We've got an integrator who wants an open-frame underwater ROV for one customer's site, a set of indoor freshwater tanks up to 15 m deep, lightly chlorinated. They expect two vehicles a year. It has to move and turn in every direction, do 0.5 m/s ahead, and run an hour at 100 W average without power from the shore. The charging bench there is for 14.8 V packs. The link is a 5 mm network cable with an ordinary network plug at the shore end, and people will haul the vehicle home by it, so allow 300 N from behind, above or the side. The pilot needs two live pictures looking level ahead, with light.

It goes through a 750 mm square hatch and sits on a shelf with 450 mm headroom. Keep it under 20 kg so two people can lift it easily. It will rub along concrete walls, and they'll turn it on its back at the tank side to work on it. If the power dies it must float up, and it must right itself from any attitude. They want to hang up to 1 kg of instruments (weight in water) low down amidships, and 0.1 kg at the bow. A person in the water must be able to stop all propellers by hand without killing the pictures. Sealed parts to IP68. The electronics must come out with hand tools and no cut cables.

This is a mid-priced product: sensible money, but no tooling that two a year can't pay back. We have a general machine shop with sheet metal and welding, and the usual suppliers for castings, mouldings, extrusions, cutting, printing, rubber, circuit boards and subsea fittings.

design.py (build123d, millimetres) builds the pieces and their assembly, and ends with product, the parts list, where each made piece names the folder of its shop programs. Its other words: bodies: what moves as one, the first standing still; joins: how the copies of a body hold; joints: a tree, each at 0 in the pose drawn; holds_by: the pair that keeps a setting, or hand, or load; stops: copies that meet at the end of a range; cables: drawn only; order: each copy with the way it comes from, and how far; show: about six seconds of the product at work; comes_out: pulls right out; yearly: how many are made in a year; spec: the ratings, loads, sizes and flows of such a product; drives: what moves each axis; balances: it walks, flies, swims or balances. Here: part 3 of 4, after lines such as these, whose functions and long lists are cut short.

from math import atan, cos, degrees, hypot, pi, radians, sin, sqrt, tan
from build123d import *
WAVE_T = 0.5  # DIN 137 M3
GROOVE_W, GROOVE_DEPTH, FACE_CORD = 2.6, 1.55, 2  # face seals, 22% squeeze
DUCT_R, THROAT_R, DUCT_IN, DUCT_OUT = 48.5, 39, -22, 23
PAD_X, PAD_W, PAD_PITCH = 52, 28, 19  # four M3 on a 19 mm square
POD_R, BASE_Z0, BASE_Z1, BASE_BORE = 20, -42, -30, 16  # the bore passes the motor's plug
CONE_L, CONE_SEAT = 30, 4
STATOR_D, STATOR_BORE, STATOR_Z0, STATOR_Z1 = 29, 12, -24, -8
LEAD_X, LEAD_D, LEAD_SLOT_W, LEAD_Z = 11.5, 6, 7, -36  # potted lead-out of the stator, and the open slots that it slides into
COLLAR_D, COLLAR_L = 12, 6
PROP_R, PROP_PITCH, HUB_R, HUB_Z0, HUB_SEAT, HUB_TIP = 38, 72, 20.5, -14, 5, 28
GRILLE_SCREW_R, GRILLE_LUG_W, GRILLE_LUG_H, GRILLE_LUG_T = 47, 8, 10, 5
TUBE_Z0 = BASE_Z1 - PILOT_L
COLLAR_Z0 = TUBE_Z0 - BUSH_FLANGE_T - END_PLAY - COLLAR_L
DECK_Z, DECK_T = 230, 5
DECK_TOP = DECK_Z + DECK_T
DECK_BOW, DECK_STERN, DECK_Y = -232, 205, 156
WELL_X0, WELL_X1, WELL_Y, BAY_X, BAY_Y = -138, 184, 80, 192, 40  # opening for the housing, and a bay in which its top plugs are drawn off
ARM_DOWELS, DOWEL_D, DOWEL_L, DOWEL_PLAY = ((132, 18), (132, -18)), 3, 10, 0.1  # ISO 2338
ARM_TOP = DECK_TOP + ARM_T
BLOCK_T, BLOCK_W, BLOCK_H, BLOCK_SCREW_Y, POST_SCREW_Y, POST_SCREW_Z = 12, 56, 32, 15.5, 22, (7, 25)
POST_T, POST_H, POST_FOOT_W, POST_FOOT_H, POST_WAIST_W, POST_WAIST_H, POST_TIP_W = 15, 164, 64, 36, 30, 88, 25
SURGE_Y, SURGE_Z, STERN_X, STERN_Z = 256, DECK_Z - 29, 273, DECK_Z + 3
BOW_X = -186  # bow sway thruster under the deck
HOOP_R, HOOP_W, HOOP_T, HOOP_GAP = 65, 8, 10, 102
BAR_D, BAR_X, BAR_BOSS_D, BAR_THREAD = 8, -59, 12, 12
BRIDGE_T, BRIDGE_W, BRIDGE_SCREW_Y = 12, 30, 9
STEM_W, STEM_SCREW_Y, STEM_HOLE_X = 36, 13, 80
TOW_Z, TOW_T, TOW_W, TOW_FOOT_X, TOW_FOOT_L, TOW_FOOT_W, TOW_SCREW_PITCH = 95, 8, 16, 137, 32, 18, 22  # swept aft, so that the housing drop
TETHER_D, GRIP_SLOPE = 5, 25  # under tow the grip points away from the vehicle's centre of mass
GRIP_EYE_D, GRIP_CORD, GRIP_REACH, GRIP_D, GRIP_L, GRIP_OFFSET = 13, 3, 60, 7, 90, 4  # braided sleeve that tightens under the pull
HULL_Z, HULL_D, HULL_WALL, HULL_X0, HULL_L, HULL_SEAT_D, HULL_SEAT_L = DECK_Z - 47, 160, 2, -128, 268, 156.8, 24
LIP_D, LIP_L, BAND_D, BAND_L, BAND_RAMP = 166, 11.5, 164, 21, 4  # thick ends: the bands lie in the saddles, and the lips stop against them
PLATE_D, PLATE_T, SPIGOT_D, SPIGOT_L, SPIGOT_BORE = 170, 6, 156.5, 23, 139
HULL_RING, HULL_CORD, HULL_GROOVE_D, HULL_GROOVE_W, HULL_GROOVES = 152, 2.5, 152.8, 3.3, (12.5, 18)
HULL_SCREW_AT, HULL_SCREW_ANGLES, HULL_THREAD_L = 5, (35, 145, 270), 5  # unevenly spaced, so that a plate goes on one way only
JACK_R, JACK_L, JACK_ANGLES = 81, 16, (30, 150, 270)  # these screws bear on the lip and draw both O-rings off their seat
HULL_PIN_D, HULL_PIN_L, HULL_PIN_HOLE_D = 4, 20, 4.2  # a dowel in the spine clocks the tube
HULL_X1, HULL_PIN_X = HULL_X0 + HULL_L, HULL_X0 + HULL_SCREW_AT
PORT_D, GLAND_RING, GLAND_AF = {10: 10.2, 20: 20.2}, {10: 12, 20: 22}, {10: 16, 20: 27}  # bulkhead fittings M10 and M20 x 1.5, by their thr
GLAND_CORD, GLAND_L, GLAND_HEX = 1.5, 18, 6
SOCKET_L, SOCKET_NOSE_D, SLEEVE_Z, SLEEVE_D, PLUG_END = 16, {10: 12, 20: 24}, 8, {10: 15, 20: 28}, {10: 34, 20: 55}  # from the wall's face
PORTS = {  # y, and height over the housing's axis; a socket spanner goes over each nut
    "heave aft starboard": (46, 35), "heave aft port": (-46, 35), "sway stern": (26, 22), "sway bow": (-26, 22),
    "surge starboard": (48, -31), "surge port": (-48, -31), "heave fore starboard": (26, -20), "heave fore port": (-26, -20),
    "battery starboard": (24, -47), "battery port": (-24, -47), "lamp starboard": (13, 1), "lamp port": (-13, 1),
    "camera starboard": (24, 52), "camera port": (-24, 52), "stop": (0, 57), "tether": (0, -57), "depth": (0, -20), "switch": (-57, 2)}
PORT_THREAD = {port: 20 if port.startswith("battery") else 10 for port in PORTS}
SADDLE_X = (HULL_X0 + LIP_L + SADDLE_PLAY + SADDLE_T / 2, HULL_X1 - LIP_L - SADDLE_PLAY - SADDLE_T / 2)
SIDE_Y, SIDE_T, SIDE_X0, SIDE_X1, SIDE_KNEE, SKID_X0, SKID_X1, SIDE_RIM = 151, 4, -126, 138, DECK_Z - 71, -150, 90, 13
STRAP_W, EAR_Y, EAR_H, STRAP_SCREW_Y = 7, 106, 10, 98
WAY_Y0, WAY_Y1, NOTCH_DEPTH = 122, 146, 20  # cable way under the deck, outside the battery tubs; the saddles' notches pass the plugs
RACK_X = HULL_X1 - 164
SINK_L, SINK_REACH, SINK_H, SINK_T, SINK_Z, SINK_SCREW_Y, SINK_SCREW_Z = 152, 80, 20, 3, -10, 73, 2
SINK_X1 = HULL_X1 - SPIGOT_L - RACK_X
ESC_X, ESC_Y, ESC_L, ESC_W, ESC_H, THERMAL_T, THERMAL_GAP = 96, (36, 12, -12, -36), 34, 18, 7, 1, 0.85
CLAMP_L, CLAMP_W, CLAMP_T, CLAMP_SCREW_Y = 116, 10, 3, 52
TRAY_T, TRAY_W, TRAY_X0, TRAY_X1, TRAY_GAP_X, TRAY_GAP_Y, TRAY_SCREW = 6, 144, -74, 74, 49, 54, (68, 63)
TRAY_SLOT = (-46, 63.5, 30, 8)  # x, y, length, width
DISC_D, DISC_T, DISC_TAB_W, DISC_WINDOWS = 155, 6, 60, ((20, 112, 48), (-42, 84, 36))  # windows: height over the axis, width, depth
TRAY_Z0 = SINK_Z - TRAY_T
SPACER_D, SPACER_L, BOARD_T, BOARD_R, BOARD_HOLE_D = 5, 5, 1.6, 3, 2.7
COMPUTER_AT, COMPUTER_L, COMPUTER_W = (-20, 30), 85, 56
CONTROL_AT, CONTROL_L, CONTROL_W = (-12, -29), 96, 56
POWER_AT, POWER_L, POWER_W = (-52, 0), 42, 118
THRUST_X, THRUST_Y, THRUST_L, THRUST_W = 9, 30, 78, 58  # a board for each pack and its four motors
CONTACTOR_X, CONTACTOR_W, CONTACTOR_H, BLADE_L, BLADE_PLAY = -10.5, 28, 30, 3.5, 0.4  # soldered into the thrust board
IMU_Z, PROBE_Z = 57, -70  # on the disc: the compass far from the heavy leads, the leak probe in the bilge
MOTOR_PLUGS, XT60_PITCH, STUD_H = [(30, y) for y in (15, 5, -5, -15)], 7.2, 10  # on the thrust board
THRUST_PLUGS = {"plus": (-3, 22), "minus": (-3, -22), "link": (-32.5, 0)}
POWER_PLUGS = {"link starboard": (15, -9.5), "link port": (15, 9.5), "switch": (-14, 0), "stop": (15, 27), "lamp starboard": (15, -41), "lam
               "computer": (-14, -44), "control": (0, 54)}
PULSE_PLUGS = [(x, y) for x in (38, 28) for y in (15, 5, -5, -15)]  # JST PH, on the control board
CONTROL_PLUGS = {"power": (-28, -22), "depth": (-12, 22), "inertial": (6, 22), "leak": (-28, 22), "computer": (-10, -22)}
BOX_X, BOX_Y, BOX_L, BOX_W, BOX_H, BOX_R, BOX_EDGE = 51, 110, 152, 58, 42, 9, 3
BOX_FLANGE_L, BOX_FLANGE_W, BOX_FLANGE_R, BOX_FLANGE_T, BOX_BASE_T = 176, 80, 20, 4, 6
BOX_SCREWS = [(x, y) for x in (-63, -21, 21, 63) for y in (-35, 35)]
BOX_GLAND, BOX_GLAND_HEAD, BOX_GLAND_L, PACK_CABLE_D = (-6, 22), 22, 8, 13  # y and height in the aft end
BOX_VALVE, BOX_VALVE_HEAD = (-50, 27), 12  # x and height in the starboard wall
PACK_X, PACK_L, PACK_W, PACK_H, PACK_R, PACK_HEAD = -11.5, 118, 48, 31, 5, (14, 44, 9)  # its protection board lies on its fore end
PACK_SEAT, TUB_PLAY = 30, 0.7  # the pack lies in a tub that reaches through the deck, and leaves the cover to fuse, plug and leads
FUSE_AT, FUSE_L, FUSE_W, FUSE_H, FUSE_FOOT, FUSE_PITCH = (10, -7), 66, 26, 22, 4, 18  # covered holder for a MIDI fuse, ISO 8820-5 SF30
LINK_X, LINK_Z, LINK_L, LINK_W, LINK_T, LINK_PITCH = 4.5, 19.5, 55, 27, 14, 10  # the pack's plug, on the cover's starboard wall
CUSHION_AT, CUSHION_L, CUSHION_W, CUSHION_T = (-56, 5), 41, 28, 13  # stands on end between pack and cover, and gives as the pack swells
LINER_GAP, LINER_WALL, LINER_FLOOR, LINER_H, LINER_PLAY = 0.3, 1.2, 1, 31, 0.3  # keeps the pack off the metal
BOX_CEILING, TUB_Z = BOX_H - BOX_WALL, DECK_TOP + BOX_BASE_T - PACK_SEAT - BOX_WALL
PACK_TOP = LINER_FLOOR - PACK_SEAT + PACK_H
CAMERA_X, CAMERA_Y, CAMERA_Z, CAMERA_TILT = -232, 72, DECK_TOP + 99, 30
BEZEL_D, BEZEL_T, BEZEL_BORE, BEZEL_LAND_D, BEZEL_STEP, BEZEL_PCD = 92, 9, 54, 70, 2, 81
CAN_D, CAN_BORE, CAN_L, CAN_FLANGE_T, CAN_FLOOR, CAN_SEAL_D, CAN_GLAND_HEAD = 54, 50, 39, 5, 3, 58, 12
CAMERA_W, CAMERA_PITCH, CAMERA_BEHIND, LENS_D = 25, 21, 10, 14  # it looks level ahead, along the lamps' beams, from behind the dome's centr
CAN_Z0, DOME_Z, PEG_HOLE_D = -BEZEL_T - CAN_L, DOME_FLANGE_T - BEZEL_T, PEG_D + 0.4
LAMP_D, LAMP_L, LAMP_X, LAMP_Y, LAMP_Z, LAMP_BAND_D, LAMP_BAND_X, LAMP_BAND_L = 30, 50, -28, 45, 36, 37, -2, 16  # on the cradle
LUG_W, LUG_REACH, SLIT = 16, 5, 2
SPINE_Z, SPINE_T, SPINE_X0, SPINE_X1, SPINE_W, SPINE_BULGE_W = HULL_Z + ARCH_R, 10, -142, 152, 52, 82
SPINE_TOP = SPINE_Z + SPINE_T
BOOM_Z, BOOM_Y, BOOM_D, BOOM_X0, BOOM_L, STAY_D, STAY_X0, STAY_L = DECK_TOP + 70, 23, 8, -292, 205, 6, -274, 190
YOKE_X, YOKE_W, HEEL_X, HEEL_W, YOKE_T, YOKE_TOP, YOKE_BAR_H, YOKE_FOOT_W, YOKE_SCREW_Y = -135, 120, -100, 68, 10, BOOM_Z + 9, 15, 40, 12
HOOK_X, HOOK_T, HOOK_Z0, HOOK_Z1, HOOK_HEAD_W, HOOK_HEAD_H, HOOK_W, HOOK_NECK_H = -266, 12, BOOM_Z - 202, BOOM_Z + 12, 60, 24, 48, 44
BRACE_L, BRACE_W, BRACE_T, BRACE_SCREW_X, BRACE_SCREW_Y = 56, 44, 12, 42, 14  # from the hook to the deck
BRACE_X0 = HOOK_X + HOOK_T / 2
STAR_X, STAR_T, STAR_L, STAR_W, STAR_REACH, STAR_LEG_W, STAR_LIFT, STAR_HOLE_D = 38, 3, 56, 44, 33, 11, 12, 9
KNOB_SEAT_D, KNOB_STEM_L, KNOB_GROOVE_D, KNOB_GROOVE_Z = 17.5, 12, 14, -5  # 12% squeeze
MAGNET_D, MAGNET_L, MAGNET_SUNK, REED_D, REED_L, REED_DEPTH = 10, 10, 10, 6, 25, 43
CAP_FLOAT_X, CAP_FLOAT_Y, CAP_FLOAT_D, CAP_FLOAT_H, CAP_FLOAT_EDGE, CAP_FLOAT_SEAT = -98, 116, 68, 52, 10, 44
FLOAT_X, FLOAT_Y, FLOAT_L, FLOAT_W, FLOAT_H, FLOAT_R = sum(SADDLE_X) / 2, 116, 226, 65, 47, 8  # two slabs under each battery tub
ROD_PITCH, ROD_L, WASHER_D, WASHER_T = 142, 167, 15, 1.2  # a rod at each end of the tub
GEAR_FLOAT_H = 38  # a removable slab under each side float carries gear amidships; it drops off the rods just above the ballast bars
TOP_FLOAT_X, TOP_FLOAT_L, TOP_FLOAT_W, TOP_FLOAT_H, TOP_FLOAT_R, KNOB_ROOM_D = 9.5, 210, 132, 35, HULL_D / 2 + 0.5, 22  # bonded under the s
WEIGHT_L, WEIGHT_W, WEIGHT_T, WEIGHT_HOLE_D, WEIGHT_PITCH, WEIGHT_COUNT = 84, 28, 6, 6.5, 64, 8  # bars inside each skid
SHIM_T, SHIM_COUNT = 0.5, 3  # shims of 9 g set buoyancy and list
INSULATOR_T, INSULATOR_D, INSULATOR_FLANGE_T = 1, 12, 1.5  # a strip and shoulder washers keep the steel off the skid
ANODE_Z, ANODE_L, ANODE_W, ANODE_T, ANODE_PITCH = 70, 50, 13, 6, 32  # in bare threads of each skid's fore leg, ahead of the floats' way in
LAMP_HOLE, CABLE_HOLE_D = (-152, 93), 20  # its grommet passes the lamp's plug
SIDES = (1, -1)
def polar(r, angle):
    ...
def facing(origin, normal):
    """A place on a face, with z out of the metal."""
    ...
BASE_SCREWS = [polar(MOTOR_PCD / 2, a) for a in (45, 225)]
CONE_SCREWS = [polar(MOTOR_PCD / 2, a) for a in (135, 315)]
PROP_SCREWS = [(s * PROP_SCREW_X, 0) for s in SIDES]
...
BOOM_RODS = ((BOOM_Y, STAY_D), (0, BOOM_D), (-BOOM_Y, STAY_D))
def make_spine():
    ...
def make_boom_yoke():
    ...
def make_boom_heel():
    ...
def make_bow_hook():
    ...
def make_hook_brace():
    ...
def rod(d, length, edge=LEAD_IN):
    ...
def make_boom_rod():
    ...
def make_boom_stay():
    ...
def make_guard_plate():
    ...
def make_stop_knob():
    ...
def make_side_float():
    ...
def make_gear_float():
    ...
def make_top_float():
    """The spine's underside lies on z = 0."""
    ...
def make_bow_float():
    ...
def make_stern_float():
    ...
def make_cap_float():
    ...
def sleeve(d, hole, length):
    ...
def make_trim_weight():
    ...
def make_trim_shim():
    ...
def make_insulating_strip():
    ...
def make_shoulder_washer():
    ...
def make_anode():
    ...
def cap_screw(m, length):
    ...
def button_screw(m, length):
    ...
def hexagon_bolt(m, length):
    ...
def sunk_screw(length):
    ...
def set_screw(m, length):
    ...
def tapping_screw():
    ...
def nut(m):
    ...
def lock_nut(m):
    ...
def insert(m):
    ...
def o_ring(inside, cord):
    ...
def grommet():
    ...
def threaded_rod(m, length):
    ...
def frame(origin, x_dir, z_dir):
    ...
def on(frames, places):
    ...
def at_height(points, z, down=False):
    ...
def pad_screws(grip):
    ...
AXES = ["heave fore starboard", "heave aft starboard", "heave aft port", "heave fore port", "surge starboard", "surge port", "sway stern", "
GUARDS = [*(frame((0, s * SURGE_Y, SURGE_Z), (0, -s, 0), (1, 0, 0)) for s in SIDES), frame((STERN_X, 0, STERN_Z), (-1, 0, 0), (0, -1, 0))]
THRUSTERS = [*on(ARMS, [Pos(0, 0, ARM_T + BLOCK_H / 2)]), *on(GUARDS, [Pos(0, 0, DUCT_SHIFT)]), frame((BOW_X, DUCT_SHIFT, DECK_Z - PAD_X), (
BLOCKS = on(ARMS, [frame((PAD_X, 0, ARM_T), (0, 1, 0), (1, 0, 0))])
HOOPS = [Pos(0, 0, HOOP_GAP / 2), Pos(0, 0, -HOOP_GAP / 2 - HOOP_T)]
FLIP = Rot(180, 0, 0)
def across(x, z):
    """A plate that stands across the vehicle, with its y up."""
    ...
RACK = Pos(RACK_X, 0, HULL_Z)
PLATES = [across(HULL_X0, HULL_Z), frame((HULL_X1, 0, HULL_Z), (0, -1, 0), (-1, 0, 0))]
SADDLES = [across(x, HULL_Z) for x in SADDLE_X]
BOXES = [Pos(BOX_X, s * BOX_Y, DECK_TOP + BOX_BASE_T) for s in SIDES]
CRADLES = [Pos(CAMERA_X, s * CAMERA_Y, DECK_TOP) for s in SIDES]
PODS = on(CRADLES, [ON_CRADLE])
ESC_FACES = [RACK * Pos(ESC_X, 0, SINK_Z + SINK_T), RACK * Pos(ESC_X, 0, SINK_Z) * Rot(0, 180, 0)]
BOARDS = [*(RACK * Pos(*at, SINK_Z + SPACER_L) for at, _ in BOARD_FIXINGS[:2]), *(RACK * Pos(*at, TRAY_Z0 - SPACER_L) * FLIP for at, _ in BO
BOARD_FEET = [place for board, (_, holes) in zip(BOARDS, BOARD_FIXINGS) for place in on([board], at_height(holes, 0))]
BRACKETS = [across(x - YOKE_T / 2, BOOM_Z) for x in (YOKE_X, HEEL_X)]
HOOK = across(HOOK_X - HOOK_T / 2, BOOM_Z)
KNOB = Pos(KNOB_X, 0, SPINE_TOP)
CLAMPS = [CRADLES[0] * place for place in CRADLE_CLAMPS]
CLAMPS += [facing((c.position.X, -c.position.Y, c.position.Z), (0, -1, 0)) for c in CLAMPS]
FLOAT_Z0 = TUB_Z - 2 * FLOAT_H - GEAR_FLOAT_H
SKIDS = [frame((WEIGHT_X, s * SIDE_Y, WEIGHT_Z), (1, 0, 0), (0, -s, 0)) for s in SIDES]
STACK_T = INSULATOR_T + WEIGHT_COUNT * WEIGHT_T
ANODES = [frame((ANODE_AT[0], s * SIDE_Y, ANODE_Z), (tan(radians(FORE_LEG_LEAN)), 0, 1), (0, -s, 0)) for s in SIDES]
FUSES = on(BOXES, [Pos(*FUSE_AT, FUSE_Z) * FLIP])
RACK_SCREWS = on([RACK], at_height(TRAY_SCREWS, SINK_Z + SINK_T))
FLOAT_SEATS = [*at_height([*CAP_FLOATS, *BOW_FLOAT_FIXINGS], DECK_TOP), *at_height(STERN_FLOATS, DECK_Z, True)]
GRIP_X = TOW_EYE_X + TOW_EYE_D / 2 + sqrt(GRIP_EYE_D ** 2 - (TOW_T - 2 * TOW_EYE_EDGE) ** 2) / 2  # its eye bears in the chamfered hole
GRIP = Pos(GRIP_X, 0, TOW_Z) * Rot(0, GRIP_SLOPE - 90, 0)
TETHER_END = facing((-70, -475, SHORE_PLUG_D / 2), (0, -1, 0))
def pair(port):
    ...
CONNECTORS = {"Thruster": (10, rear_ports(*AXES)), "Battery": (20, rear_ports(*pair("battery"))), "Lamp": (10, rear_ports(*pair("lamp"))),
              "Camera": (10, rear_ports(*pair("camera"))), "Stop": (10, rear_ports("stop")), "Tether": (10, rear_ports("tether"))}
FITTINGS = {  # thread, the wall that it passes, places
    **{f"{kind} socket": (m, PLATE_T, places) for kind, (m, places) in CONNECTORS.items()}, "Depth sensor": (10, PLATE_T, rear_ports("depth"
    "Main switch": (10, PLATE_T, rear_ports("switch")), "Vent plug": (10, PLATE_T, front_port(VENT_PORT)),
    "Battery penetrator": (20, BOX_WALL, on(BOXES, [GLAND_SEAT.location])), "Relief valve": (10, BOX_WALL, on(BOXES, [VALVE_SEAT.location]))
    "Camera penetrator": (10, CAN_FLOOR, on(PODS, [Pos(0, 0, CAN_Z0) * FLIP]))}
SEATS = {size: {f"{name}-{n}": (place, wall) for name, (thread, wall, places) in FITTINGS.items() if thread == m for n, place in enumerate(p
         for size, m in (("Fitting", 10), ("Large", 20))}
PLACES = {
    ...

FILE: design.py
    "Bush": on(THRUSTERS, [Pos(0, 0, STATOR_Z1), Pos(0, 0, TUBE_Z0) * FLIP]),
    "Collar": on(THRUSTERS, [Pos(0, 0, COLLAR_Z0)]),
    "Collar screw, thread lock": on(THRUSTERS, [facing((0, COLLAR_D / 2, SHAFT_GROOVE_Z), (0, 1, 0))]),
    "Motor screw, thread lock": on(THRUSTERS, at_height(BASE_SCREWS, BASE_Z0, True)),
    "Cone screw, thread lock": on(THRUSTERS, at_height(CONE_SCREWS, BASE_Z0 - CONE_SEAT, True)),
    "Propeller screw, thread lock": on(THRUSTERS, at_height(PROP_SCREWS, HUB_SEAT)),
    "Outlet grille": THRUSTERS, "Grille screw, thread lock": on(THRUSTERS, at_height(GRILLE_SCREWS, DUCT_OUT + GRILLE_LUG_T)),
    "Pad insert": on(THRUSTERS, [*pad_screws(0), *at_height(GRILLE_SCREWS, DUCT_OUT)]),
    "Heave pad screw, thread lock": on(THRUSTERS[:4], pad_screws(BLOCK_T)),
    "Guard pad screw, thread lock": on(THRUSTERS[4:7], pad_screws(BRIDGE_T)),
    "Bow pad screw, thread lock": on(THRUSTERS[7:], pad_screws(DECK_T)),
    "Arm": ARMS, "Thruster block": BLOCKS, "Post": on(BLOCKS, [Pos(0, 0, BLOCK_T)]),
    "Arm dowel": at_height(DECK_DOWELS, DECK_Z), "Arm screw, thread lock": at_height(ARM_FIXINGS, ARM_TOP),
    "Block screw, thread lock": on(ARMS, at_height(BLOCK_FIXINGS, 0, True)),
    "Post screw, thread lock": on(BLOCKS, at_height(POST_SCREWS, BLOCK_T + POST_T)),
    "Side hoop": on(GUARDS[:2], HOOPS), "Stern hoop": on(GUARDS[2:], HOOPS),
    "Guard bar": on(GUARDS, [Pos(BAR_X, 0, 0)]), "Tow bar": [Pos(0, 0, TOW_Z)], "Cable grip": [GRIP], "Shore plug": [TETHER_END],
    "Tow screw, thread lock": [facing((x, s * (SIDE_Y + SIDE_T), z), (0, s, 0)) for s in SIDES for x, z in TOW_FIXINGS],
    "Bridge": on(GUARDS, [frame((PAD_X, 0, 0), (0, 0, 1), (1, 0, 0))]),
    "Hoop screw": on(GUARDS, [p for s in SIDES for p in at_height([*BRIDGE_SCREWS, (BAR_X, 0)], s * (HOOP_GAP / 2 + HOOP_T), s < 0)]),
    "Stem screw": [facing((x, s * SIDE_Y, z), (0, -s, 0)) for s in SIDES for x, z in STEM_FIXINGS],
    "Foot screw": at_height(FOOT_FIXINGS, DECK_Z, True),
    "Deck": [Pos(0, 0, DECK_Z)], "Saddle": SADDLES, "Strap": SADDLES,
    "Side plate": [frame((0, y, 0), (1, 0, 0), (0, -1, 0)) for y in (SIDE_Y + SIDE_T, -SIDE_Y)],
    "Deck screw": at_height(SADDLE_FIXINGS, DECK_TOP), "Grommet": at_height(CABLE_HOLES, DECK_Z),
    "Side screw": [facing((x, s * (SIDE_Y + SIDE_T), z), (0, s, 0)) for s in SIDES for x, z in SIDE_FIXINGS],
    "Strap screw": at_height([(x, s * STRAP_SCREW_Y) for x in SADDLE_X for s in SIDES], HULL_Z - EAR_H, True),
    "Housing tube": PLATES[:1], "Front plate": PLATES[:1], "Rear plate": PLATES[1:],
    "Housing O-ring": on(PLATES, [Pos(0, 0, z) for z in HULL_GROOVES]),
    "Housing screw": on(PLATES, [facing((*polar(LIP_D / 2, a), HULL_SCREW_AT), (*polar(1, a), 0)) for a in HULL_SCREW_ANGLES]),
    "Extraction screw": on(PLATES, at_height([polar(JACK_R, a) for a in JACK_ANGLES], -JACK_L, True)),
    "Housing dowel": [Pos(HULL_PIN_X, 0, SPINE_TOP - HULL_PIN_L)],
    **{name: places for name, (_, _, places) in FITTINGS.items()}, **{f"{kind} plug": places for kind, (_, places) in CONNECTORS.items()},
    **{f"{size} O-ring": [place * Pos(0, 0, 0.575) for place, _ in seats.values()] for size, seats in SEATS.items()},
    **{f"{size} nut": [place * Pos(0, 0, -wall) * FLIP for place, wall in seats.values()] for size, seats in SEATS.items()},
    "Heat sink": [RACK], "Thermal pad": ESC_FACES,
    "Sink screw": [RACK * facing((SINK_X1 - SINK_T, s * SINK_SCREW_Y, SINK_SCREW_Z), (-1, 0, 0)) for s in SIDES],
    "Speed controller": on(ESC_FACES, [Pos(0, y, THERMAL_GAP) for y in ESC_Y]),
    "Clamp bar": on(ESC_FACES, [Pos(0, 0, THERMAL_GAP + ESC_H)]),
    "Clamp screw": on(ESC_FACES[:1], [Pos(0, y, THERMAL_GAP + ESC_H + CLAMP_T) for _, y in CLAMP_SCREWS]),
    "Clamp nut": on(ESC_FACES[1:], [Pos(0, y, THERMAL_GAP + ESC_H + CLAMP_T) for _, y in CLAMP_SCREWS]),
    "Tray": [RACK * Pos(0, 0, TRAY_Z0)], "Tray disc": [across(RACK_X + TRAY_X0 - DISC_T, HULL_Z)],
    "Tray washer": RACK_SCREWS, "Tray screw": on(RACK_SCREWS, [Pos(0, 0, WAVE_T)]),
    "Computer": BOARDS[:1], "Control board": BOARDS[1:2], "Power board": BOARDS[2:3], "Thrust board": BOARDS[3:],
    "Board spacer": on(BOARD_FEET, [Pos(0, 0, -SPACER_L)]), "Board screw": on(BOARD_FEET, [Pos(0, 0, BOARD_T)]),
    "Contactor": on(BOARDS[3:], [Pos(CONTACTOR_X, 0, BOARD_T)]),
    "Inertial unit": [across(RACK_X + TRAY_X0, HULL_Z + IMU_Z)], "Leak probe": [across(RACK_X + TRAY_X0, HULL_Z + PROBE_Z)],
    "Box base": BOXES, "Box cover": BOXES, "Box O-ring": on(BOXES, [Pos(0, 0, -GROOVE_DEPTH / 2)]),
    "Pack liner": on(BOXES, [Pos(PACK_X, 0, -PACK_SEAT)]), "Battery": on(BOXES, [Pos(PACK_X, 0, LINER_FLOOR - PACK_SEAT)]),
    "Cushion": on(BOXES, [frame((*CUSHION_AT, BOX_CEILING - CUSHION_L / 2), (0, 0, 1), (1, 0, 0))]),
    "Fuse": FUSES, "Fuse screw, thread lock": on(FUSES, at_height(FUSE_HOLES, FUSE_FOOT)),
    "Pack plug": on(BOXES, [frame((LINK_X, ROOM_W / 2, LINK_Z), (1, 0, 0), (0, -1, 0))]),
    "Cover screw": on(BOXES, at_height(BOX_SCREWS, BOX_FLANGE_T)), "Base screw": at_height(BOX_ON_DECK, DECK_Z, True),
    "Starboard cradle": CRADLES[:1], "Port cradle": CRADLES[1:],
    "Cradle insert": at_height(CRADLE_FIXINGS, DECK_TOP, True), "Cradle screw": at_height(CRADLE_FIXINGS, DECK_Z, True),
    "Pinch screw": CLAMPS, "Pinch nut": on(CLAMPS, [Pos(0, 0, -LUG_W) * FLIP]),
    "Camera can": PODS, "Bezel": PODS, "Dome": PODS, "Camera spacer": PODS, "Camera": on(PODS, [CAMERA_SEAT]),
    "Camera screw": on(PODS, on([CAMERA_SEAT], at_height(CAMERA_HOLES[:2], BOARD_T))),
    "Dome O-ring": on(PODS, [Pos(0, 0, -BEZEL_T - GROOVE_DEPTH / 2)]), "Bezel screw": on(PODS, at_height(BEZEL_SCREWS, -BEZEL_STEP)),
    "Lamp": [cradle * facing((LAMP_X, s * LAMP_Y, LAMP_Z), (1, 0, 0)) for cradle, s in zip(CRADLES, SIDES)],
    "Spine": [Pos(0, 0, SPINE_Z)], "Spine screw": at_height(SPINE_FIXINGS, SPINE_TOP),
    "Boom yoke": BRACKETS[:1], "Boom heel": BRACKETS[1:], "Yoke screw": at_height(YOKE_FIXINGS, SPINE_Z, True), "Bow hook": [HOOK],
    "Boom rod": [across(BOOM_X0, BOOM_Z)], "Boom stay": [across(STAY_X0, BOOM_Z) * Pos(s * BOOM_Y, 0, 0) for s in SIDES],
    "Rod screw": [Pos(YOKE_X, y, BOOM_Z + d / 2 + 5) for y, d in BOOM_RODS], "Hook set screw": [Pos(HOOK_X, y, BOOM_Z + d / 2 + 8) for y, d in BOOM_RODS],
    "Hook brace": [Pos(BRACE_X0, 0, DECK_TOP)], "Brace screw": at_height(BRACE_FIXINGS, DECK_TOP + BRACE_T), "Hook screw": on([HOOK], at_height(HOOK_SCREWS, 0, True)),
    "Guard plate": [Pos(STAR_X, 0, SPINE_TOP + STAR_LIFT)], "Plate spacer": on([Pos(STAR_X, 0, 0)], at_height(STAR_FEET, SPINE_TOP)),
    "Plate screw": on([Pos(STAR_X, 0, 0)], at_height(STAR_FEET, SPINE_TOP + STAR_LIFT + STAR_T)),
    "Stop knob": [KNOB], "Knob O-ring": [KNOB * Pos(0, 0, KNOB_GROOVE_Z)], "Stop magnet": [KNOB * Pos(0, 0, MAGNET_SUNK - KNOB_STEM_L)],
    "Reed switch": [across(SPINE_X1 - REED_DEPTH, SPINE_Z + SPINE_T / 2)],
    "Side float": [Pos(FLOAT_X, s * FLOAT_Y, TUB_Z - (k + 0.5) * FLOAT_H) * Rot(90 - 90 * s, 0, 0) for s in SIDES for k in range(2)],
    "Gear float": [Pos(FLOAT_X, s * FLOAT_Y, FLOAT_Z0 + GEAR_FLOAT_H / 2) * Rot(90 - 90 * s, 0, 0) for s in SIDES],
    "Float rod": at_height(RODS, DECK_TOP), "Lock nut": at_height(RODS, DECK_Z, True),
    "Float washer": at_height(RODS, FLOAT_Z0, True), "Float nut": at_height(RODS, FLOAT_Z0 - WASHER_T, True),
    "Insulating strip": SKIDS, "Trim weight": on(SKIDS, [Pos(0, 0, INSULATOR_T + k * WEIGHT_T) for k in range(WEIGHT_COUNT)]),
    "Trim shim": on(SKIDS, [Pos(0, 0, STACK_T + k * SHIM_T) for k in range(SHIM_COUNT)]),
    "Shoulder washer": on(SKIDS, at_height(WEIGHT_HOLES, -SIDE_T, True)), "Weight screw": on(SKIDS, at_height(WEIGHT_HOLES, -SIDE_T - INSULATOR_FLANGE_T, True)),
    "Weight nut": on(SKIDS, at_height(WEIGHT_HOLES, STACK_T + SHIM_COUNT * SHIM_T)),
    "Anode": ANODES, "Anode screw": on(ANODES, at_height(ANODE_HOLES, ANODE_T)),
    "Top float": [Pos(TOP_FLOAT_X, 0, SPINE_Z)], "Bow float": [Pos(0, 0, DECK_TOP)],
    "Cap float": FLOAT_SEATS[:2], "Stern float": FLOAT_SEATS[4:],
    "Cap washer": on(FLOAT_SEATS, [Pos(0, 0, CAP_FLOAT_SEAT)]), "Cap screw": on(FLOAT_SEATS, [Pos(0, 0, CAP_FLOAT_SEAT + 1)]),
}


def copies(name, piece):
    return [place * piece for place in PLACES[name]]


if __name__ == "__main__":
    assembly = Compound(children=[
        *copies("Duct", make_duct()),  # Duct
        *copies("Nose cone", make_nose_cone()),  # Nose cone
        *copies("Right propeller", make_right_propeller()),  # Right propeller
        *copies("Left propeller", make_left_propeller()),  # Left propeller
        *copies("Bearing tube", make_bearing_tube()),  # Bearing tube
        *copies("Rotor base", make_rotor_base()),  # Rotor base
        *copies("Motor stator", make_stator()),  # Motor stator
        *copies("Motor rotor", make_magnet_ring()),  # Motor rotor
        *copies("Shaft", make_shaft()),  # Shaft
        *copies("Bush", make_bush()),  # Bush
        *copies("Collar", make_collar()),  # Collar
        *copies("Collar screw, thread lock", set_screw(3, 4)),  # Collar screw, thread lock
        *copies("Motor screw, thread lock", cap_screw(3, 16)),  # Motor screw, thread lock
        *copies("Cone screw, thread lock", cap_screw(3, 20)),  # Cone screw, thread lock
        *copies("Propeller screw, thread lock", cap_screw(3, 10)),  # Propeller screw, thread lock
        *copies("Outlet grille", make_outlet_grille()),  # Outlet grille
        *copies("Grille screw, thread lock", cap_screw(3, 10)),  # Grille screw, thread lock
        *copies("Pad insert", insert(3)),  # Pad insert
        *copies("Heave pad screw, thread lock", cap_screw(3, 16)),  # Heave pad screw, thread lock
        *copies("Guard pad screw, thread lock", cap_screw(3, 16)),  # Guard pad screw, thread lock
        *copies("Bow pad screw, thread lock", cap_screw(3, 10)),  # Bow pad screw, thread lock
        *copies("Arm", make_arm()),  # Arm
        *copies("Thruster block", make_thruster_block()),  # Thruster block
        *copies("Post", make_post()),  # Post
        *copies("Arm dowel", rod(DOWEL_D, DOWEL_L, 0.3)),  # Arm dowel
        *copies("Arm screw, thread lock", button_screw(4, 12)),  # Arm screw, thread lock
        *copies("Block screw, thread lock", cap_screw(4, 16)),  # Block screw, thread lock
        *copies("Post screw, thread lock", button_screw(4, 25)),  # Post screw, thread lock
        *copies("Side hoop", make_side_hoop()),  # Side hoop

        *copies("Stern hoop", make_stern_hoop()),  # Stern hoop
        *copies("Guard bar", make_guard_bar()),  # Guard bar
        *copies("Tow bar", make_tow_bar()),  # Tow bar
        *copies("Tow screw, thread lock", button_screw(4, 12)),  # Tow screw, thread lock
        *copies("Cable grip", make_cable_grip()),  # Cable grip
        *copies("Shore plug", make_shore_plug()),  # Shore plug
        *copies("Bridge", make_bridge()),  # Bridge
        *copies("Hoop screw", button_screw(4, 20)),  # Hoop screw
        *copies("Stem screw", button_screw(4, 16)),  # Stem screw
        *copies("Foot screw", button_screw(4, 16)),  # Foot screw
        *copies("Deck", make_deck()),  # Deck
        *copies("Grommet", grommet()),  # Grommet
        *copies("Saddle", make_saddle()),  # Saddle
        *copies("Strap", make_strap()),  # Strap
        *copies("Side plate", make_side_plate()),  # Side plate
        *copies("Deck screw", sunk_screw(12)),  # Deck screw
        *copies("Side screw", button_screw(4, 12)),  # Side screw
        *copies("Strap screw", cap_screw(4, 20)),  # Strap screw
        *copies("Housing tube", make_housing_tube()),  # Housing tube
        *copies("Front plate", make_front_plate()),  # Front plate
        *copies("Rear plate", make_rear_plate()),  # Rear plate
        *copies("Housing O-ring", o_ring(HULL_RING, HULL_CORD)),  # Housing O-ring
        *copies("Housing screw", button_screw(3, 8)),  # Housing screw
        *copies("Housing dowel", rod(HULL_PIN_D, HULL_PIN_L, 0.4)),  # Housing dowel
        *copies("Extraction screw", set_screw(3, JACK_L)),  # Extraction screw
        *copies("Thruster socket", socket(10)),  # Thruster socket
        *copies("Thruster plug", plug(10)),  # Thruster plug
        *copies("Battery socket", socket(20)),  # Battery socket
        *copies("Battery plug", plug(20)),  # Battery plug
        *copies("Lamp socket", socket(10)),  # Lamp socket
        *copies("Lamp plug", plug(10)),  # Lamp plug
        *copies("Camera socket", socket(10)),  # Camera socket
        *copies("Camera plug", plug(10)),  # Camera plug
        *copies("Stop socket", socket(10)),  # Stop socket
        *copies("Stop plug", plug(10)),  # Stop plug
        *copies("Tether socket", socket(10)),  # Tether socket
        *copies("Tether plug", plug(10)),  # Tether plug
        *copies("Battery penetrator", bulkhead_fitting(20, 24, BOX_GLAND_HEAD, BOX_GLAND_L)),  # Battery penetrator
        *copies("Camera penetrator", bulkhead_fitting(10, 12, CAN_GLAND_HEAD)),  # Camera penetrator
        *copies("Relief valve", bulkhead_fitting(10, 14, BOX_VALVE_HEAD, BOX_GLAND_L)),  # Relief valve
        *copies("Vent plug", bulkhead_fitting(10, 14, 11)),  # Vent plug
        *copies("Main switch", bulkhead_fitting(10, 15, 18)),  # Main switch
        *copies("Depth sensor", bulkhead_fitting(10, 10, 8)),  # Depth sensor
        *copies("Fitting O-ring", o_ring(GLAND_RING[10], GLAND_CORD)),  # Fitting O-ring
        *copies("Fitting nut", nut(10)),  # Fitting nut
        *copies("Large O-ring", o_ring(GLAND_RING[20], GLAND_CORD)),  # Large O-ring
        *copies("Large nut", nut(20)),  # Large nut
        *copies("Heat sink", make_heat_sink()),  # Heat sink
        *copies("Thermal pad", make_thermal_pad()),  # Thermal pad
        *copies("Sink screw", cap_screw(3, 8)),  # Sink screw
        *copies("Speed controller", block(ESC_L, ESC_W, ESC_H, 2)),  # Speed controller
        *copies("Clamp bar", make_clamp_bar()),  # Clamp bar
        *copies("Clamp screw", cap_screw(3, 30)),  # Clamp screw
        *copies("Clamp nut", lock_nut(3)),  # Clamp nut
        *copies("Tray", make_tray()),  # Tray
        *copies("Tray disc", make_tray_disc()),  # Tray disc
        *copies("Tray screw", cap_screw(3, 10)),  # Tray screw
        *copies("Tray washer", sleeve(7, 3.2, WAVE_T)),  # Tray washer
        *copies("Computer", make_computer()),  # Computer
        *copies("Control board", make_control_board()),  # Control board
        *copies("Power board", make_power_board()),  # Power board
        *copies("Thrust board", make_thrust_board()),  # Thrust board
        *copies("Board spacer", sleeve(SPACER_D, BOARD_HOLE_D, SPACER_L)),  # Board spacer
        *copies("Board screw", cap_screw(2.5, 12)),  # Board screw
        *copies("Contactor", make_contactor()),  # Contactor
        *copies("Inertial unit", block(16, 22, 5, 1)),  # Inertial unit
        *copies("Leak probe", block(16, 6, 3, 1)),  # Leak probe
        *copies("Box base", make_box_base()),  # Box base
        *copies("Box cover", make_box_cover()),  # Box cover
        *copies("Box O-ring", make_box_seal()),  # Box O-ring
        *copies("Pack liner", make_pack_liner()),  # Pack liner
        *copies("Battery", make_battery()),  # Battery
        *copies("Cushion", make_cushion()),  # Cushion
        *copies("Fuse", make_fuse()),  # Fuse
        *copies("Fuse screw, thread lock", cap_screw(3, 8)),  # Fuse screw, thread lock
        *copies("Pack plug", block(LINK_L, LINK_W, LINK_T, 3)),  # Pack plug
        *copies("Cover screw", cap_screw(3, 8)),  # Cover screw
        *copies("Base screw", sunk_screw(10)),  # Base screw
        *copies("Starboard cradle", make_starboard_cradle()),  # Starboard cradle
        *copies("Port cradle", make_port_cradle()),  # Port cradle
        *copies("Cradle insert", insert(4)),  # Cradle insert
        *copies("Cradle screw", button_screw(4, 10)),  # Cradle screw
        *copies("Pinch screw", cap_screw(3, 20)),  # Pinch screw
        *copies("Pinch nut", lock_nut(3)),  # Pinch nut
        *copies("Camera can", make_camera_can()),  # Camera can
        *copies("Bezel", make_bezel()),  # Bezel
        *copies("Dome", make_dome()),  # Dome
        *copies("Camera spacer", make_camera_spacer()),  # Camera spacer
        *copies("Camera", make_camera()),  # Camera
        *copies("Camera screw", tapping_screw()),  # Camera screw
        *copies("Dome O-ring", o_ring(CAN_SEAL_D - FACE_CORD, FACE_CORD)),  # Dome O-ring
        *copies("Bezel screw", button_screw(3, 12)),  # Bezel screw
        *copies("Lamp", make_lamp()),  # Lamp
        *copies("Spine", make_spine()),  # Spine
        *copies("Spine screw", button_screw(4, 16)),  # Spine screw
        *copies("Boom yoke", make_boom_yoke()),  # Boom yoke
        *copies("Boom heel", make_boom_heel()),  # Boom heel
        *copies("Yoke screw", button_screw(4, 16)),  # Yoke screw
        *copies("Bow hook", make_bow_hook()),  # Bow hook
        *copies("Hook brace", make_hook_brace()),  # Hook brace
        *copies("Brace screw", button_screw(4, 16)),  # Brace screw
        *copies("Hook screw", button_screw(4, 20)),  # Hook screw
        *copies("Hook set screw", set_screw(4, 8)),  # Hook set screw
        *copies("Boom rod", make_boom_rod()),  # Boom rod
        *copies("Boom stay", make_boom_stay()),  # Boom stay
        *copies("Rod screw", set_screw(4, 5)),  # Rod screw
        *copies("Guard plate", make_guard_plate()),  # Guard plate
        *copies("Plate spacer", sleeve(8, 4.3, STAR_LIFT)),  # Plate spacer
        *copies("Plate screw", button_screw(4, 25)),  # Plate screw
        *copies("Stop knob", make_stop_knob()),  # Stop knob
        *copies("Knob O-ring", o_ring(KNOB_GROOVE_D, FACE_CORD)),  # Knob O-ring
        *copies("Stop magnet", rod(MAGNET_D, MAGNET_L, 0.2)),  # Stop magnet
        *copies("Reed switch", rod(REED_D, REED_L)),  # Reed switch
        *copies("Side float", make_side_float()),  # Side float
        *copies("Gear float", make_gear_float()),  # Gear float
        *copies("Float rod", threaded_rod(5, ROD_L)),  # Float rod
        *copies("Lock nut", nut(5)),  # Lock nut
        *copies("Float washer", sleeve(WASHER_D, 5.3, WASHER_T)),  # Float washer
        *copies("Float nut", lock_nut(5)),  # Float nut
        *copies("Weight nut", lock_nut(5)),  # Weight nut
        *copies("Weight screw", hexagon_bolt(5, 65)),  # Weight screw
        *copies("Trim weight", make_trim_weight()),  # Trim weight
        *copies("Trim shim", make_trim_shim()),  # Trim shim
        *copies("Insulating strip", make_insulating_strip()),  # Insulating strip
        *copies("Shoulder washer", make_shoulder_washer()),  # Shoulder washer
        *copies("Anode", make_anode()),  # Anode
        *copies("Anode screw", button_screw(4, 10)),  # Anode screw
        *copies("Top float", make_top_float()),  # Top float
        *copies("Bow float", make_bow_float()),  # Bow float
        *copies("Stern float", make_stern_float()),  # Stern float
        *copies("Cap float", make_cap_float()),  # Cap float
        *copies("Cap washer", sleeve(12, 4.3, 1)),  # Cap washer
        *copies("Cap screw", cap_screw(4, 50)),  # Cap screw
    ])


# ================================================================ cables
def point(place, *at):
    return (place * Pos(*at)).position


def cable(d, finish, *corners):
    """A cable along straight runs, bent at each corner to a little over three diameters."""
    corners = [Vector(c) for c in corners]
    ways = [(b - a).normalized() for a, b in zip(corners, corners[1:])]
    through = [(corners[0], ways[0])]
    for corner, before, after in zip(corners[1:], ways, ways[1:]):
        reach = max(3.1 * d * tan(radians(before.get_angle(after)) / 2), 3)
        through += [(corner - before * reach, before), (corner + after * reach, after)]
    through.append((corners[-1], ways[-1]))
    return {"d": d, "finish": finish, "through": [["frame", [round(v, 2) for v in at], [round(v, 3) for v in way]] for at, way in through]}


PORT_IN = HULL_X1 + PLATE_T - GLAND_L - RACK_X
LANE_Y, LANES = WAY_Y1 - 4, {"bow": DECK_Z - 3.5, "lamp": DECK_Z - 9, "heave": DECK_Z - 14.5}  # one above the other, between tub and side plate
TOP_X, NEAR_X, MID_X, FAR_X = 196, 199, 207, 242  # the layers in which the leads lie behind the plugs
BOARD_TOP, UNDER_BOARD = SINK_Z + SPACER_L + BOARD_T, TRAY_Z0 - SPACER_L - BOARD_T


def into(port, x):
    """The last bend, at x, and the run into a plug on the rear plate."""
    y, z = PORTS[port]
    return (x, y, HULL_Z + z), (HULL_X1 + PLATE_T + PLUG_END[PORT_THREAD[port]], y, HULL_Z + z)


def motor_lead(axis, run):
    """From a stator straight toward its pad, up to the first bend."""
    place = THRUSTERS[AXES.index(axis)]
    return point(place, LEAD_X + LEAD_D / 2 - 0.1, 0, LEAD_Z), point(place, run, 0, LEAD_Z)


def lane(name, side, x0, port, layer):
    """Aft under the deck from x0, down beside the stern float, and round it to a plug."""
    y, z = side * LANE_Y, HULL_Z + PORTS[port][1]
    return [(x0, y, LANES[name]), (SIDE_X1, y, LANES[name]), (BAY_X, y, z + 8), (layer, side * 84, z), *into(port, layer)]


def wet_cables():
    jacket, out = "black rubber", []
    for k, (side, s) in enumerate((("starboard", 1), ("port", -1))):
        lamp, pod, gland = PLACES["Lamp"][k], PODS[k], point(PLACES["Battery penetrator"][k], 0, 0, BOX_GLAND_HEAD)
        surge_z, pack_z = (HULL_Z + PORTS[f"{port} {side}"][1] for port in ("surge", "battery"))
        out += [
            cable(6, jacket, *motor_lead(f"heave aft {side}", 80), *into(f"heave aft {side}", NEAR_X)),
            cable(6, jacket, *motor_lead(f"heave fore {side}", 112), *lane("heave", s, -150, f"heave fore {side}", MID_X)),
            cable(6, jacket, *motor_lead(f"surge {side}", STEM_HOLE_X), (82, s * (SURGE_Y - STEM_HOLE_X), SURGE_Z), (116, s * 161, HULL_Z + 4),
                  (160, s * 161, surge_z + 6), (NEAR_X, s * 108, surge_z), *into(f"surge {side}", NEAR_X)),
            cable(PACK_CABLE_D, jacket, gland, (DECK_STERN + 11, gland.Y, gland.Z), (FAR_X, s * BOX_Y, pack_z), *into(f"battery {side}", FAR_X)),
            cable(4, jacket, point(lamp, 0, 0, LAMP_L), point(lamp, 0, 0, LAMP_L + 20), (LAMP_HOLE[0], s * LAMP_HOLE[1], DECK_TOP + LAMP_Z),
                  (LAMP_HOLE[0], s * LAMP_HOLE[1], DECK_Z - 16), *lane("lamp", s, -134, f"lamp {side}", NEAR_X)),
            cable(5, jacket, point(pod, 0, 0, CAN_Z0 - CAN_GLAND_HEAD), point(pod, 0, 0, CAN_Z0 - CAN_GLAND_HEAD - 33), (150, s * (CAMERA_Y + 1), DECK_TOP + 16),
                  (TOP_X, s * 36, SPINE_Z), *into(f"camera {side}", TOP_X))]
    reed_z, sleeve = SPINE_Z + SPINE_T / 2, lambda along: point(GRIP, GRIP_OFFSET, 0, -GRIP_REACH - along)
    # The tether's lead stays slack wherever the grip is pulled, and is too short to reach the stern thruster.
    lead = [*reversed(into("tether", GRIP_X + 22)), sleeve(-18)]
    tail = [sleeve(GRIP_L + 25), (355, -160, 3), (330, -195, 3), (40, -325, 3), (-42, -348, 3), (-37, -392, 3), point(TETHER_END, 0, 0, -35), TETHER_END.position]
    return out + [
        cable(6, jacket, *motor_lead("sway stern", 31), *into("sway stern", 222)),
        cable(6, jacket, *motor_lead("sway bow", 45), (BOW_X, -105, DECK_Z - 7), *lane("bow", -1, -140, "sway bow", MID_X)),
        cable(3, jacket, (SPINE_X1 - REED_DEPTH + REED_L, 0, reed_z), (TOP_X, 0, reed_z), *into("stop", TOP_X)),
        cable(TETHER_D, jacket, *lead, *tail)]


def rack_wire(d, finish, *corners):
    return cable(d, finish, *((RACK_X + x, y, HULL_Z + z) for x, y, z in corners))


def from_port(port, x, aside=0, above=0):
    y, z = PORTS[port]
    return (PORT_IN, y + aside, z + above), (x, y + aside, z + above)


def under_plug(board, at, z):
    """The last bend, at z, and the run up to a socket on a board under the tray."""
    x, y = board[0] + at[0], board[1] - at[1]
    return (x, y, z), (x, y, UNDER_BOARD)


def power_plug(socket_name, z):
    return under_plug(POWER_AT, POWER_PLUGS[socket_name], z)


def control_plug(at, z):
    x, y = CONTROL_AT[0] + at[0], CONTROL_AT[1] + at[1]
    return (x, y, z), (x, y, BOARD_TOP)


RED, BLACK_WIRE, BLUE, WHITE = "red plastic", "black plastic", "blue plastic", "white plastic"
PACK_WIRE_D, CORE_D, SUPPLY_WIRE_D, PHASE_WIRE_D = 6, 4.3, 3, 2.5  # silicone wire of 8, 6, 2.5 and 1.5 mm2, each core drawn
CORE_OFFSET = CORE_D / 2 + 0.05  # the battery cable's four cores lie in a square, 10.5 across its corners
CORES = [(finish, pole, side * CORE_OFFSET, level * CORE_OFFSET) for finish, pole, side in ((RED, "plus", 1), (BLACK_WIRE, "minus", -1)) for level in SIDES]
GAP_X, BEHIND_X = TRAY_GAP_X + 6, SINK_X1 + 4  # wires change decks ahead of the heat sink, and behind it


def pack_leads(box):
    """From the protection board along the pack and back to its plug, long enough to lay the cover aside; then through the fuse, or past it, to the penetrator."""
    head, gland, lie = PACK_X - PACK_L / 2 + PACK_HEAD[0], BOX_L / 2 - BOX_GLAND_L, PACK_TOP + PACK_WIRE_D / 2 + 0.1
    fuse_y, fuse_z, link_y, wall_y = FUSE_AT[1], FUSE_Z - FUSE_H / 2, (ROOM_W - LINK_T) / 2, 3.3 - ROOM_W / 2
    fuse_fore, fuse_aft, link_fore, link_aft = (x + s * length / 2 for x, length in ((FUSE_AT[0], FUSE_L), (LINK_X, LINK_L)) for s in (-1, 1))
    pole_z, turn, runs = {"plus": LINK_Z + LINK_PITCH / 2, "minus": LINK_Z - LINK_PITCH / 2}, link_fore - 14.5, []
    for finish, pole, y, x in ((RED, "plus", wall_y, gland - 5), (BLACK_WIRE, "minus", wall_y + 6.3, gland - 12)):
        corners = [(head, y + 5, lie), (head + 16, y + 5, lie), (head + 36, y, lie), (x, y, lie), (x, link_y, pole_z[pole]), (link_aft, link_y, pole_z[pole])]
        runs.append((PACK_WIRE_D, finish, corners))
    for finish, pole, aside, above in CORES:
        z, out = pole_z[pole] + above, [(x, BOX_GLAND[0] + aside, BOX_GLAND[1] + above) for x in (gland - 7, gland)]
        start = [(link_fore, link_y, z), (turn, link_y, z)]
        if pole == "plus":
            runs += [(CORE_D, finish, [*start, (turn, fuse_y, fuse_z + above), (fuse_fore, fuse_y, fuse_z + above)]),
                     (CORE_D, finish, [(fuse_aft, fuse_y, fuse_z + above), (fuse_aft + 6, fuse_y, fuse_z + above), *out])]
        else:
            runs.append((CORE_D, finish, [*start, (turn, wall_y, z), (fuse_aft + 4, wall_y, BOX_GLAND[1] + above), *out]))
    return [cable(d, finish, *(point(box, *corner) for corner in corners)) for d, finish, corners in runs]


def drive_wires():
    """For each speed controller: three phases to its socket, plus and minus to its pack's thrust board, and its pulse lead."""
    fore, aft, out = ESC_X - ESC_L / 2, ESC_X + ESC_L / 2, []
    levels = (SINK_Z + SINK_T + THERMAL_GAP + ESC_H / 2, SINK_Z - THERMAL_GAP - ESC_H / 2)
    served = ("heave aft starboard", "sway stern", "sway bow", "heave aft port", "surge starboard", "heave fore starboard", "heave fore port", "surge port")
    for k, (axis, plug_number) in enumerate(zip(served, (2, 0, 3, 1, 3, 1, 2, 0))):
        lower, y, z, (u, v) = k // 4, ESC_Y[k % 4], levels[k // 4], MOTOR_PLUGS[plug_number]
        board = THRUST_X, THRUST_Y if y > 0 else -THRUST_Y
        out += [rack_wire(PHASE_WIRE_D, BLUE, *from_port(axis, aft + 22, 3 * n), (aft + 8, y + 5.5 * n, z), (aft, y + 5.5 * n, z)) for n in (-1, 0, 1)]
        for finish, s, depth in ((RED, -1, -58), (BLACK_WIRE, 1, -54)):
            edge, to_plug = y + 4 * s, under_plug(board, (u + s * XT60_PITCH / 2, v), depth)
            down = [(fore - 10, edge, z)] if lower else [(GAP_X, edge, z), (GAP_X, edge, -24)]
            out.append(rack_wire(SUPPLY_WIRE_D, finish, (fore, edge, z), *down, (fore - 10 - 2 * s, to_plug[0][1], depth), *to_plug))
        rise = GAP_X - 3 if lower else GAP_X + 13
        out.append(rack_wire(1.6, WHITE, (fore, y, z), (rise, y, z), (rise, y, 20 + 2 * k), *control_plug(PULSE_PLUGS[k], 20 + 2 * k)))
    return out


def dry_wires():
    out = drive_wires()
    sockets = [(COMPUTER_AT[0] + COMPUTER_L / 2 + 2, COMPUTER_AT[1] + y, BOARD_TOP + 7) for y, _, _ in COMPUTER_SOCKETS]
    for port, (x, y, z) in zip(pair("camera"), sockets[1:]):
        out.append(rack_wire(3, BLACK_WIRE, *from_port(port, 125), (x + 50, y, 42), (x + 18, y, 42), (x + 18, y, z), (x, y, z)))
    x, y, z = sockets[0]
    out.append(rack_wire(4, BLACK_WIRE, *from_port("tether", GAP_X + 2), (GAP_X + 2, 0, 12), (GAP_X + 2, y, 12), (x + 8, y, z), (x, y, z)))
    for k, (side, s) in enumerate((("starboard", 1), ("port", -1))):
        board, lamp_y = (THRUST_X, s * THRUST_Y), -POWER_PLUGS[f"lamp {side}"][1]
        for finish, pole, aside, above in CORES:
            x, y, z = under_plug((THRUST_X + above, board[1]), THRUST_PLUGS[pole], above - 48.5)[0]
            out.append(rack_wire(CORE_D, finish, *from_port(f"battery {side}", 135, -aside, above), (95, y, z), (x, y, z), (x, y, UNDER_BOARD - STUD_H)))
        out += [rack_wire(3.5, BLACK_WIRE, *reversed(under_plug(board, THRUST_PLUGS["link"], -50)), *power_plug(f"link {side}", -50)),
                rack_wire(2, BLACK_WIRE, *from_port(f"lamp {side}", BEHIND_X), (BEHIND_X, PORTS[f"lamp {side}"][0], -62), (110, lamp_y, -62), *power_plug(f"lamp {side}", -62)),
                *pack_leads(BOXES[k]),
                cable(3, BLACK_WIRE, *(point(PODS[k] * CAMERA_SEAT, -CAMERA_W / 2 - x, 0, BOARD_T / 2) for x in (0, 3.4)), point(PODS[k], 0, 0, CAN_Z0 + GLAND_L))]
    slot_x, slot_y = TRAY_SLOT[0] + 10, TRAY_SLOT[1]
    header_y, header_z = COMPUTER_AT[1] + 24.5, BOARD_TOP + 8.5
    for aside in (1.5, -1.5):
        y, to_switch = PORTS["switch"][0] + aside, under_plug(POWER_AT, (POWER_PLUGS["switch"][0], -aside), -52)
        out.append(rack_wire(2, RED, *from_port("switch", BEHIND_X, aside), (BEHIND_X, y, -20), (136, aside - 50, -50), (120, aside - 32, -65),
                             (-45, aside - 32, -65), *to_switch))
    return out + [
        rack_wire(2, BLACK_WIRE, *from_port("stop", GAP_X + 22), (GAP_X - 3, 24, 48), (GAP_X - 3, 24, -30), (GAP_X, 20, -66), *power_plug("stop", -66)),
        rack_wire(2, RED, *reversed(power_plug("computer", -40)), (slot_x, slot_y, -40), (slot_x, slot_y, 20), (slot_x - 16, header_y, 20), (slot_x - 16, header_y, header_z)),
        rack_wire(2, RED, *reversed(power_plug("control", -40)), (slot_x, -slot_y, -40), (slot_x, -slot_y, 18), *control_plug(CONTROL_PLUGS["power"], 18)),
        rack_wire(2, WHITE, (slot_x - 6, header_y, header_z), (slot_x - 6, header_y, 28), *control_plug(CONTROL_PLUGS["computer"], 28)),
        rack_wire(2, WHITE, *from_port("depth", 135), (115, -24, -32), (GAP_X, -24, -32), (GAP_X, -24, 40), *control_plug(CONTROL_PLUGS["depth"], 40)),
        rack_wire(2, WHITE, (TRAY_X0 + 5, 0, IMU_Z), *control_plug(CONTROL_PLUGS["inertial"], IMU_Z)),
        rack_wire(1.6, WHITE, (TRAY_X0 + 3, -4, PROBE_Z), (TRAY_X0 + 12, -4, PROBE_Z), (slot_x - 22, -slot_y, -38), (slot_x - 22, -slot_y, 23),
                  *control_plug(CONTROL_PLUGS["leak"], 23))]


# ================================================================ order of assembly
def names(name, part=0, parts=1):
    """The copies of a piece, or those in one of several equal shares."""
    count = len(PLACES[name]) // parts
    return [f"{name}-{n + 1}" for n in range(part * count, (part + 1) * count)]


def place_of(copy):
    name, number = copy.rsplit("-", 1)
    return PLACES[name][int(number) - 1]


def z_of(place, sign=1):
    return [round(sign * v, 4) for v in Plane(place).z_dir]


def put(what, way, travel):
    return [{"put": [what] if isinstance(what, str) else what, "from": list(way), "travel": travel}]


def axially(some, travel, sign=1):
    """Steps that bring each copy in along its own z."""
    ways = {}
    for copy in some:
        ways.setdefault(tuple(z_of(place_of(copy), sign)), []).append(copy)
    return [step for way, alike in ways.items() for step in put(alike, way, travel)]


def group(name, first, *steps):
    return [{"group": name, "steps": [{"put": [first]}, *(step for some in steps for step in some)]}]


def fitted(*fittings):
    """Steps for bulkhead fittings: ring, bolt, inside nut."""
    seats = [(size, n) for size, seats in SEATS.items() for n, copy in enumerate(seats, 1) if copy in fittings]
    return [*axially([f"{size} O-ring-{n}" for size, n in seats], 10), *axially(fittings, 30), *axially([f"{size} nut-{n}" for size, n in seats], 20)]


def propeller_of(k):
    return f"{('Right', 'Left')[k % 2]} propeller-{k // 2 + 1}"


def thruster_steps(k):
    n, tail, nose, own = k + 1, z_of(THRUSTERS[k]), z_of(THRUSTERS[k], -1), lambda name: names(name, k, 8)
    return [*group(f"rotor {n}", f"Rotor base-{n}", put(f"Shaft-{n}", tail, 50), put(f"Motor rotor-{n}", nose, 45)),
            *group(f"motor {n}", f"Bearing tube-{n}", axially(own("Bush"), 10), put(f"Motor stator-{n}", tail, 35), put(f"@rotor {n}", tail, 40),
                   put(f"Collar-{n}", nose, 12), axially(own("Collar screw, thread lock"), 20)),
            *group(f"thruster {n}", f"Duct-{n}", axially(own("Pad insert"), 10), put(f"@motor {n}", tail, 70), axially(own("Motor screw, thread lock"), 20),
                   put(f"Nose cone-{n}", nose, 10), axially(own("Cone screw, thread lock"), 40), put(propeller_of(k), tail, 40), axially(own("Propeller screw, thread lock"), 35),
                   put(f"Outlet grille-{n}", tail, 20), axially(own("Grille screw, thread lock"), 20))]


def arm_steps(k):
    n, own = k + 1, lambda name: names(name, k, 4)
    return group(f"arm {n}", f"Arm-{n}", put(f"Thruster block-{n}", ABOVE, 20), axially(own("Block screw, thread lock"), 20), put(f"Post-{n}", ABOVE, 40),
                 axially(own("Post screw, thread lock"), 30), put(f"@thruster {n}", ABOVE, 100), axially(own("Heave pad screw, thread lock"), 35))


def guard_steps(k):
    n, hoops, screws = k + 1, [*names("Side hoop"), *names("Stern hoop")][2 * k:2 * k + 2], names("Hoop screw", k, 3)
    outward = z_of(PLACES["Bridge"][k], -1)
    return group(f"guard {n}", f"Bridge-{n}", put(f"@thruster {n + 4}", outward, 20), axially(names("Guard pad screw, thread lock", k, 3), 25),
                 axially(hoops[:1], 20), axially(screws[:2], 20), put(f"Guard bar-{n}", outward, 20), axially(hoops[1:], 20, -1), axially(screws[2:], 20))


def housing_steps():
    rear = [*(copy for kind in CONNECTORS for copy in names(f"{kind} socket")), "Depth sensor-1", "Main switch-1"]
    return [*(step for n in (1, 2) for step in group(f"thrust board {n}", f"Thrust board-{n}", put(f"Contactor-{n}", BELOW, 15))),
            *group("tray", "Tray-1", axially(names("Board spacer"), 10), put(["Computer-1", "Control board-1"], ABOVE, 20), put("Power board-1", BELOW, 20),
                   put("@thrust board 1", BELOW, 20), put("@thrust board 2", BELOW, 20), axially(names("Board screw"), 20),
                   put("Tray disc-1", AHEAD, 15), put("Inertial unit-1", ABOVE, 35), put("Leak probe-1", BELOW, 20)),
            *group("drivers", "Heat sink-1", axially(names("Thermal pad"), 20), axially(names("Speed controller"), 20), axially(names("Clamp bar"), 20),
                   axially(names("Clamp screw"), 35), axially(names("Clamp nut"), 10)),
            *group("rack", "Rear plate-1", fitted(*rear), *(put(ring, AHEAD, 20) for ring in names("Housing O-ring", 1, 2)), axially(names("Extraction screw", 1, 2), 20),
                   put("@drivers", AHEAD, 20), axially(names("Sink screw"), 20), put("@tray", AHEAD, 40), axially(names("Tray washer"), 20), axially(names("Tray screw"), 20)),
            *group("front end", "Front plate-1", fitted("Vent plug-1"), *(put(ring, ASTERN, 20) for ring in names("Housing O-ring", 0, 2)),
                   axially(names("Extraction screw", 0, 2), 20)),
            *group("housing", "Housing tube-1", put("@rack", ASTERN, 250), put("@front end", AHEAD, 30), axially(names("Housing screw"), 12))]


def pod_steps(k):
    n, out, own = k + 1, z_of(PODS[k]), lambda name: names(name, k, 2)
    return [*group(f"camera {n}", f"Camera spacer-{n}", axially(own("Camera"), 50), axially(own("Camera screw"), 50)),
            *group(f"pod {n}", f"Camera can-{n}", fitted(f"Camera penetrator-{n}"), put(f"@camera {n}", out, 40),
                   put(f"Dome O-ring-{n}", out, 20), put(f"Dome-{n}", out, 25), put(f"Bezel-{n}", out, 35), axially(own("Bezel screw"), 20)),
            *group(f"cradle {n}", ("Starboard cradle-1", "Port cradle-1")[k], axially(own("Cradle insert"), 10), put(f"Lamp-{n}", AHEAD, 50), put(f"@pod {n}", out, 55),
                   put(own("Pinch nut"), ASTERN, 30), axially(own("Pinch screw"), 25))]


def box_steps(k):
    """The pack is plugged in with the cover lying beside the base; the closed box is tested under vacuum before it goes on the deck."""
    n, own = k + 1, lambda name: names(name, k, 2)
    return [*group(f"cover {n}", f"Box cover-{n}", fitted(f"Battery penetrator-{n}", f"Relief valve-{n}"), put(f"Pack plug-{n}", BELOW, 40), put(f"Fuse-{n}", BELOW, 40),
                   axially(own("Fuse screw, thread lock"), 40), put(f"Cushion-{n}", BELOW, 45)),
            *group(f"box {n}", f"Box base-{n}", put(f"Box O-ring-{n}", ABOVE, 20), put(f"Pack liner-{n}", ABOVE, 35), put(f"Battery-{n}", ABOVE, 35),
                   put(f"@cover {n}", ABOVE, 20), axially(own("Cover screw"), 45))]


def top_steps():
    return [*group("spine", "Spine-1", put("Reed switch-1", ASTERN, 45), put("Housing dowel-1", BELOW, 15), put(["Boom yoke-1", "Boom heel-1"], ABOVE, 10),
                   axially(names("Yoke screw"), 20), put(names("Plate spacer"), ABOVE, 10), put("Guard plate-1", ABOVE, 10), axially(names("Plate screw"), 30),
                   put("Top float-1", BELOW, 30)),
            *group("knob", "Stop knob-1", put("Stop magnet-1", BELOW, 25), put("Knob O-ring-1", BELOW, 20))]


def plug_steps():
    """The plugs go on last, and come off first when the housing is lowered out for service; the top ones pass through the deck's bay."""
    top = [*names("Camera plug"), "Stop plug-1"]
    others = [copy for kind in CONNECTORS for copy in names(f"{kind} plug") if copy not in top]
    return [*axially(others, 20), {"put": top, "path": [[10, 0, 0], [0, 0, 70]]}]
